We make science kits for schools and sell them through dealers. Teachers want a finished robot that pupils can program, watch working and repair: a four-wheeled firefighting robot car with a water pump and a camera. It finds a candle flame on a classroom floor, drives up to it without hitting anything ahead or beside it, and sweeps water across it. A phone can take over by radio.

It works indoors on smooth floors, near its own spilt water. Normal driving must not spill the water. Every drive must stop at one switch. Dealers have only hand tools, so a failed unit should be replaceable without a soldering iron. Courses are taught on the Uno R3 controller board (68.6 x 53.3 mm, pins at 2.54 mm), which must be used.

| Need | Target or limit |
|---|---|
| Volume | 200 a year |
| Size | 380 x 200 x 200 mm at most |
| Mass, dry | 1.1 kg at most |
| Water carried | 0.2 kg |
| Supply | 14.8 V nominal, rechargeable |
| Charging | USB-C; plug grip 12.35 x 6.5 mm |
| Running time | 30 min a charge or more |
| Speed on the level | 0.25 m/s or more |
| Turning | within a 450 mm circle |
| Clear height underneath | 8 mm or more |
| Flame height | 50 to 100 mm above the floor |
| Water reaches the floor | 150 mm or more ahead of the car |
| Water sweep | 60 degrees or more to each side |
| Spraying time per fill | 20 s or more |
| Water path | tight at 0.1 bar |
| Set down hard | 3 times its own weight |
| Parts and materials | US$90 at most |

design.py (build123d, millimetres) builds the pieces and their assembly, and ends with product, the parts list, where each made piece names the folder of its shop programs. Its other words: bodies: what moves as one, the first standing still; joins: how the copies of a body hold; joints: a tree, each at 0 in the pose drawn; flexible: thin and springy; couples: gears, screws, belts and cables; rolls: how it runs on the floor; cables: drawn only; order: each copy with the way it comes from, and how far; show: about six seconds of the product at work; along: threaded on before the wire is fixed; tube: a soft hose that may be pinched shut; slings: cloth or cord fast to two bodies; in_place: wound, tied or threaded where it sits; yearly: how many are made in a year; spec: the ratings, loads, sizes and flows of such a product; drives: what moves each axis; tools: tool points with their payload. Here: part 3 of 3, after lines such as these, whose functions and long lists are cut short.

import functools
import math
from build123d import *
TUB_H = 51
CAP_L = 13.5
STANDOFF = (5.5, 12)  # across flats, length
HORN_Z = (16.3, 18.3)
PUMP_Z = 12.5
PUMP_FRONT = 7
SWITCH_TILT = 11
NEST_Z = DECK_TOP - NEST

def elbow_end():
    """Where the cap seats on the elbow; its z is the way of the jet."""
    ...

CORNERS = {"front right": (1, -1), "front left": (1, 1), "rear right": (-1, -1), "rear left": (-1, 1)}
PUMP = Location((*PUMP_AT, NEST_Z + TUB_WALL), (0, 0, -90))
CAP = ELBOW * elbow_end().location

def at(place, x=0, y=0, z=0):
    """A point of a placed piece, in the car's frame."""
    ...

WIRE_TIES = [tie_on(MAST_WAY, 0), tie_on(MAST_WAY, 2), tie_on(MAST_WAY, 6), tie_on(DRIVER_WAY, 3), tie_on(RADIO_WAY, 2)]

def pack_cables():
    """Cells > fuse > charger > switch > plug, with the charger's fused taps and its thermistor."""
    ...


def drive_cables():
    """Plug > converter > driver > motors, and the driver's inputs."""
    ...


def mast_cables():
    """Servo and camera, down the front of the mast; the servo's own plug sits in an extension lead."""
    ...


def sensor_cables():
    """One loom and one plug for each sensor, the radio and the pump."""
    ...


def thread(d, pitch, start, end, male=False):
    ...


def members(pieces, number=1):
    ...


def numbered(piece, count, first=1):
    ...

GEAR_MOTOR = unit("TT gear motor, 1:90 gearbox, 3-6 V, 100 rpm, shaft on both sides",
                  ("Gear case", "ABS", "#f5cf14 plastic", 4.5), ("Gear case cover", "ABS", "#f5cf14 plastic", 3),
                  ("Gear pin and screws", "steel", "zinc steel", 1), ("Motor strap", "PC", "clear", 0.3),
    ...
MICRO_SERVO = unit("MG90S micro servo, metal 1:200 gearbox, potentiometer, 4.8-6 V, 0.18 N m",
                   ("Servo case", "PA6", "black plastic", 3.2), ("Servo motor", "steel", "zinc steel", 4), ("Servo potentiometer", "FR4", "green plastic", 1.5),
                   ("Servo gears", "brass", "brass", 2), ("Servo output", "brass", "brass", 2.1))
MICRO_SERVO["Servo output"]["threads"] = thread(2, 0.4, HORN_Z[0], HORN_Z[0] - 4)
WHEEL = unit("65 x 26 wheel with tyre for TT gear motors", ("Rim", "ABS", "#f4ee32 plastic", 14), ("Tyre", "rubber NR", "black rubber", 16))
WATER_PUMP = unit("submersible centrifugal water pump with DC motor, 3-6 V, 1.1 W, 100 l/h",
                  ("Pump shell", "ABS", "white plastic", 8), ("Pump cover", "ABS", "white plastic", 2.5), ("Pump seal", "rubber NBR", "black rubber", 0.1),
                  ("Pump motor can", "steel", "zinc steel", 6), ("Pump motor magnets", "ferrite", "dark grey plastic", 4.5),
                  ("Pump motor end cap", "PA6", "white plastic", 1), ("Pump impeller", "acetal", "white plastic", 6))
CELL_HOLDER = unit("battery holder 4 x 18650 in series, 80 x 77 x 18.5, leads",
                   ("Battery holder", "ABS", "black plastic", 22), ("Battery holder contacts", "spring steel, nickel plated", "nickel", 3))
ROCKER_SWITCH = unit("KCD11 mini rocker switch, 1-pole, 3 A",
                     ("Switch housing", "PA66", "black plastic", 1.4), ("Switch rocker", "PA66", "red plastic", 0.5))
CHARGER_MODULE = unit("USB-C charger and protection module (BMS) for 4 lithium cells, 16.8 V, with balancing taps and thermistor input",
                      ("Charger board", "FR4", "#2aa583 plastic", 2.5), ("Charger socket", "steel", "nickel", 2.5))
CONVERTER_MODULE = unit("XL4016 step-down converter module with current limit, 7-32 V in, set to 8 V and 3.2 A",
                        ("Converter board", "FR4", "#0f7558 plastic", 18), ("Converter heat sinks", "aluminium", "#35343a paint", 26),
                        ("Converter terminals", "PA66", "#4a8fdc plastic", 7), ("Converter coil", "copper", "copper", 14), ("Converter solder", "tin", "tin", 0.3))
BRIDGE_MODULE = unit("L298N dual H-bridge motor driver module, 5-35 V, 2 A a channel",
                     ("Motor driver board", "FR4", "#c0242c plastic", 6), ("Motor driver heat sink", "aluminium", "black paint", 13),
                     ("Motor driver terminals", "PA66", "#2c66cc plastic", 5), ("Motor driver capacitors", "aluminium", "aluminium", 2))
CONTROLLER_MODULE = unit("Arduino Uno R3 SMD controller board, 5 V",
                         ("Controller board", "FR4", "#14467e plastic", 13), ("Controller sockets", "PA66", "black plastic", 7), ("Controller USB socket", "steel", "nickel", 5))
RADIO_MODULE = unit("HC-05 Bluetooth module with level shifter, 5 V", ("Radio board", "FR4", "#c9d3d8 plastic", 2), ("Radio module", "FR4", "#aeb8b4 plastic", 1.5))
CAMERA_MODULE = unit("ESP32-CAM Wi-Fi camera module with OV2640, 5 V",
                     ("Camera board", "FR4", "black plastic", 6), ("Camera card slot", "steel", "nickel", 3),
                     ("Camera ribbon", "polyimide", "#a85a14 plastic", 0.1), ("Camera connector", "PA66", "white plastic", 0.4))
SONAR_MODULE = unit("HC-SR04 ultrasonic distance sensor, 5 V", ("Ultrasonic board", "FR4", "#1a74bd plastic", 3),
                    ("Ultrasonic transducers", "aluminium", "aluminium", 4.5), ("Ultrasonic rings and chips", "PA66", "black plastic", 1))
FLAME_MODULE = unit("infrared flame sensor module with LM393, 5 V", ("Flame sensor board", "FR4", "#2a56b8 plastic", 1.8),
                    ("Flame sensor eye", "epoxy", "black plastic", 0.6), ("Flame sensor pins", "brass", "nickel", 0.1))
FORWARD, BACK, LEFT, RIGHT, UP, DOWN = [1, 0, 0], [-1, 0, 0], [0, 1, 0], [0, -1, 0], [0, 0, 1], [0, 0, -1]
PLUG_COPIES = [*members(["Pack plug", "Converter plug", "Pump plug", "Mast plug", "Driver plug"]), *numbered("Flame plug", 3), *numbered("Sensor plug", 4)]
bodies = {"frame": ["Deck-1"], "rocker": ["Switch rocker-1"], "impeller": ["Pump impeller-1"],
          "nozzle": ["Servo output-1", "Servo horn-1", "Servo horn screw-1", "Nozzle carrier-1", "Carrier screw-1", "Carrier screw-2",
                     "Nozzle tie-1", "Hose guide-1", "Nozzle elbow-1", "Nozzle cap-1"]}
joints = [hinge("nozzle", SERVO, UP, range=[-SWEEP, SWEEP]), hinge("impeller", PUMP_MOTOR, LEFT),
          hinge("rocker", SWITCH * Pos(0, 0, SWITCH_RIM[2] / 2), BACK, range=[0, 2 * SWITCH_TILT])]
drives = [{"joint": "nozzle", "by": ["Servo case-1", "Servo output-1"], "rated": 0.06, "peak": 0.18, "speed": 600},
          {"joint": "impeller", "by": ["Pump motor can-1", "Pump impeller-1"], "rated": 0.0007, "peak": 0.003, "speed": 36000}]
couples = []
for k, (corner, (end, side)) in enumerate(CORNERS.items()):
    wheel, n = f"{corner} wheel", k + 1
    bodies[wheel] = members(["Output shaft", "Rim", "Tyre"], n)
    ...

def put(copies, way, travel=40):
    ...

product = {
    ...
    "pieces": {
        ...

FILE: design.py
        "Servo horn": {"bought": "two-armed horn for the 4.8 servo spline, supplied with the servo", "material": "PA6", "finish": "black plastic", "grams": 0.5},
        "Servo horn screw": {"bought": "M2 x 4 horn screw, supplied with the servo", "material": "steel", "finish": "zinc steel", "grams": 0.1,
                             "threads": thread(2, 0.4, HORN_Z[0] + 0.7, HORN_Z[0] - 3.3, male=True)},
        "Deck screw": {"bought": "ISO10642 M3x10"}, "Board screw": {"bought": "ISO7045 M3x8"}, "Nut": {"bought": "ISO4032 M3"},
        "Converter screw": {"bought": "TAPPING 2.9x9.5"}, "Carrier screw": {"bought": "TAPPING 2.2x6.5"},
        "Standoff": {"bought": "hexagon standoff M3 x 12, tapped right through, 5.5 across flats, brass", "material": "brass", "finish": "brass", "grams": 2.1,
                     "threads": thread(3, 0.5, 0, STANDOFF[1])},
        "Spacer": {"bought": "round spacer M3 x 3, bore 3.2, outside 6, nylon", "material": "PA6", "finish": "white plastic", "grams": 0.07},
        "Camera antenna": {"bought": "2.4 GHz strip antenna with U.FL lead", "material": "FR4", "finish": "black plastic", "grams": 0.8},
        "Glue bed": {"bought": "hot-melt glue", "material": "EVA", "finish": "clear", "grams": 0.5},
        "Glue fillet": {"bought": "hot-melt glue, fillet", "material": "EVA", "finish": "clear", "grams": 0.2},
        "Post glue": {"bought": "hot-melt glue, patch", "material": "EVA", "finish": "clear", "grams": 0.6},
        "Wing glue": {"bought": "hot-melt glue, bead", "material": "EVA", "finish": "clear", "grams": 0.8},
        "Camera glue": {"bought": "hot-melt glue, drop", "material": "EVA", "finish": "clear", "grams": 0.2},
        "Radio glue": {"bought": "hot-melt glue, short bead", "material": "EVA", "finish": "clear", "grams": 0.3},
        "Thermistor": {"bought": "NTC thermistor 10 k with leads", "material": "epoxy", "finish": "black plastic", "grams": 0.1},
        "Cell": {"bought": "18650 lithium-ion cell 3.7 V 2 Ah", "material": "steel", "finish": "#d3a0e6 plastic", "grams": 44},
        "Fuse holder": {"bought": "in-line holder with 5 x 20 fuse, 3.15 A slow", "material": "PA66", "finish": "black plastic", "grams": 3},
        "Tap fuse": {"bought": "axial fuse 1 A, 2.4 x 7, in heat-shrink sleeve", "material": "epoxy", "finish": "black plastic", "grams": 0.2},
        **GEAR_MOTOR, **WHEEL, **MICRO_SERVO, **WATER_PUMP, **CELL_HOLDER, **ROCKER_SWITCH, **CHARGER_MODULE, **CONVERTER_MODULE,
        **BRIDGE_MODULE, **CONTROLLER_MODULE, **RADIO_MODULE, **CAMERA_MODULE, **SONAR_MODULE, **FLAME_MODULE,
    },
    "bodies": bodies,
    # Sheet to sheet is PVC cement on faces scraped bare. Controller, driver and converter are screwed; the other units sit in seats in hot-melt glue,
    #   which warmth lets go. The hose is stretched on, and the plugs sit in the board's sockets by their own friction locks
    "joins": [
        *[[copy, "Deck-1", "glue"] for copy in ("Mast-1", "Sensor post-1", "Tub-1", "Battery holder-1", "Charger board-1", "Radio board-1", "Fuse holder-1", "Extension socket-1",
                                                *numbered("Ultrasonic board", 2, 2), *numbered("Flame sensor board", 3), *numbered("Gear case", 4))],
        *[[f"Rim-{n}", f"Output shaft-{n}", "press"] for n in (1, 2, 3, 4)],
        *[[copy, "Battery holder-1", "snap"] for copy in numbered("Cell", 4)],
        *[[copy, "Battery holder-1", "glue"] for copy in ("Thermistor-1", *numbered("Tap fuse", 3))],
        *[[copy, "Battery holder contacts-1", "solder"] for copy in numbered("Tap fuse", 3)],
        ["Tub lid-1", "Tub-1", "snap"], ["Switch housing-1", "Deck-1", "snap"], ["Camera antenna-1", "Camera tab-1", "glue"],
        ["Controller sockets-1", "Controller board-1", "solder"], ["Controller USB socket-1", "Controller board-1", "solder"], ["Charger socket-1", "Charger board-1", "solder"],
        ["Shelf-1", "Mast-1", "glue"], ["Camera tab-1", "Mast-1", "glue"], ["Servo case-1", "Shelf-1", "glue"],
        ["Glue bed-1", "Camera tab-1", "glue"], ["Converter board-1", "Glue bed-1", "glue"],
        ["Camera card slot-1", "Camera tab-1", "glue"],  # by the radio shield on the board's back, which is drawn in one with the slot
        ["Camera glue-1", "Camera board-1", "glue"], ["Radio glue-1", "Radio module-1", "glue"],
        *[[f"Glue fillet-{n}", copy, "glue"] for n, corner in enumerate([("Mast-1", "Deck-1"), *[("Sensor post-1", "Deck-1")] * 2, *[("Servo case-1", "Shelf-1")] * 2], 1) for copy in corner],
        *[[f"Wing glue-{n}", copy, "glue"] for n in (1, 2) for copy in (f"Ultrasonic transducers-{n + 1}", "Deck-1")],
        ["Post glue-1", "Sensor post-1", "glue"], ["Post glue-1", "Ultrasonic board-1", "glue"],
        ["Ultrasonic board-1", "Sensor post-1", "glue"], ["Pump shell-1", "Tub-1", "glue"], ["Hose-1", "Pump cover-1", "press"],
        ["Servo horn-1", "Servo output-1", "press"], ["Nozzle tie-1", "Nozzle carrier-1", "tie"], ["Hose guide-1", "Nozzle carrier-1", "tie"],  # round horn and hose too
        ["Hose guide-1", "Nozzle carrier-1", "glue"], ["Hose-1", "Nozzle carrier-1", "glue"],  # the hose at the front tie only, so that it can swing in the guide
        ["Nozzle elbow-1", "Hose-1", "glue"], ["Nozzle cap-1", "Nozzle elbow-1", "glue"],
    ],
    "joints": joints,
    "couples": couples,
    "drives": drives,
    "slings": [["Hose-1", "frame", "nozzle"]],
    "rolls": {"along": FORWARD, "wheels": [[f"{corner} wheel", f"Tyre-{k + 1}"] for k, corner in enumerate(CORNERS)]},
    # The water stands 9 below the lid; speed is ramped over 0.65 s, two periods of its slosh, which keeps the wave to 5
    "tools": [{"on": "Tub-1", "at": [0, 0, NEST_Z + TUB_H / 2], "payload_kg": 0.2}],
    # Pack, 14.8 V, 2.5 A at most (3.1 A when empty): four cells > 3.15 A fuse > charger and protection, with a thermistor and three taps, each fused
    #   at its cell > rocker switch (the stop: it cuts every drive) > pump switch board, a shield on the controller with one keyed plug for each unit.
    # Motors, 8 V, limited to 3.2 A: board's shunt > converter > driver, which drops 1.9 V or more and leaves the motors 6.1 V at most; at stall a channel
    #   takes 1.6 of its 2 A. Channel B right (ENB D6, IN4 D7, IN3 D4), A left (ENA D5, IN2 D3, IN1 D2); the enables are pulsed at 980 Hz and pulled low.
    #   The driver sheds 1.8 W on the level. The shunt reports the converter's input to A5 at 1 V/A; 1.5 A for 3 s stops the car, and so does 0.5 A for
    #   each running channel for 10 s. The driver's own regulator is switched off by its jumper, and its ground returns through the converter alone;
    #   no brakes or encoders.
    # 5 V, 1.6 A at most, from the board's own 2 A step-down: servo 0.8 A, pulses on D9 through 1 k; pump 0.22 A, switched by Q1 from D8; camera 0.3 A;
    #   behind a Schottky diode, which keeps USB power from those three: controller, driver logic, radio and sensors 0.25 A at about 4.7 V; radio on D0, D1; ultrasonic sensors: front D11, D10, right D13, D12, left A3, A4;
    #   flame sensors: right A0, middle A1, left A2.
    # Each unit gets its leads and its plug on the bench; each motor's own leads go into the driver's screw terminals.
    "cables": [*pack_cables(), *drive_cables(), *mast_cables(), *sensor_cables()],
    "order": [
        {"put": ["Deck-1"]},
        *[put(members(GEAR_MOTOR, n), DOWN) for n in (1, 2, 3, 4)],
        put(members(CONTROLLER_MODULE), DOWN), put(numbered("Deck screw", 3), UP), put(numbered("Standoff", 3), DOWN),
        put(["Pump switch board-1"], DOWN), put(numbered("Board screw", 3), DOWN),
        put(members(RADIO_MODULE), DOWN), put(["Extension socket-1"], DOWN), *[put(members(FLAME_MODULE, n), DOWN) for n in (1, 2, 3)],
        put(members(CELL_HOLDER), UP), put(["Thermistor-1"], UP), put(members(CHARGER_MODULE), UP),
        put(["Tap fuse-1", "Tap fuse-3"], LEFT), put(["Tap fuse-2"], RIGHT), put(["Fuse holder-1"], UP), put(members(ROCKER_SWITCH), UP),
        put(members(BRIDGE_MODULE), UP), put(numbered("Board screw", 2, 4), UP), put(numbered("Nut", 2), DOWN, 10),
        put(["Mast-1", "Sensor post-1"], UP), put(numbered("Glue fillet", 3), UP, 100), put(["Camera tab-1"], BACK),
        put(numbered("Spacer", 2), BACK), put(members(CONVERTER_MODULE), BACK, 60), put(numbered("Converter screw", 2), BACK), put(["Glue bed-1"], UP),
        put(members(CAMERA_MODULE), FORWARD), put(["Camera antenna-1"], LEFT), *[put(members(SONAR_MODULE, n), UP) for n in (1, 2, 3)],
        put(["Post glue-1", "Camera glue-1"], FORWARD), put(["Wing glue-1"], RIGHT), put(["Wing glue-2"], LEFT), put(["Radio glue-1"], DOWN),
        put(["Shelf-1"], UP), put(members(MICRO_SERVO), UP), put(numbered("Glue fillet", 2, 4), UP), put(["Servo plug-1"], FORWARD, 15),
        {"group": "carrier", "steps": [{"put": ["Nozzle carrier-1"]}, put(["Servo horn-1"], DOWN), put(numbered("Carrier screw", 2), DOWN)]},
        put(["@carrier"], UP), put(["Servo horn screw-1"], UP),
        put(["Tub-1"], UP, 80), put(members(WATER_PUMP), UP, 80), put(["Tub lid-1"], UP), put(["Hose-1"], UP, 100),
        {"put": ["Nozzle tie-1", "Hose guide-1"], "in_place": "tied"},
        put(PLUG_COPIES, DOWN, 12),
        {"put": numbered("Wire tie", len(WIRE_TIES)), "in_place": "tied"},
        put(["Nozzle elbow-1"], FORWARD), put(["Nozzle cap-1"], tuple(elbow_end().z_dir)),
        *[put(members(WHEEL, n), [0, side, 0]) for n, (_, side) in enumerate(CORNERS.values(), 1)],
        put(numbered("Cell", 4), UP),
    ],
    "show": [
        {"move": {"rocker": 2 * SWITCH_TILT}, "seconds": 0.3},
        {"move": {"roll": 220}, "seconds": 1.7},
        {"move": {"nozzle": 55, "impeller": 1440}, "seconds": 0.8},
        {"move": {"nozzle": -55, "impeller": 3960}, "seconds": 1.4},
        {"move": {"nozzle": 30, "impeller": 5940, "roll": 260}, "seconds": 1.1},
        {"move": {"nozzle": 0, "impeller": 7200}, "seconds": 0.7},
    ],
    "spec": {"grams": 910, "volts": 14.8, "flows": [{"of": "water", "bar": 0.1, "in": at(PUMP, PUMP_FRONT + 2, 0, PUMP_Z), "out": at(CAP, z=CAP_L - 1), "bore": 1.2}]},
}
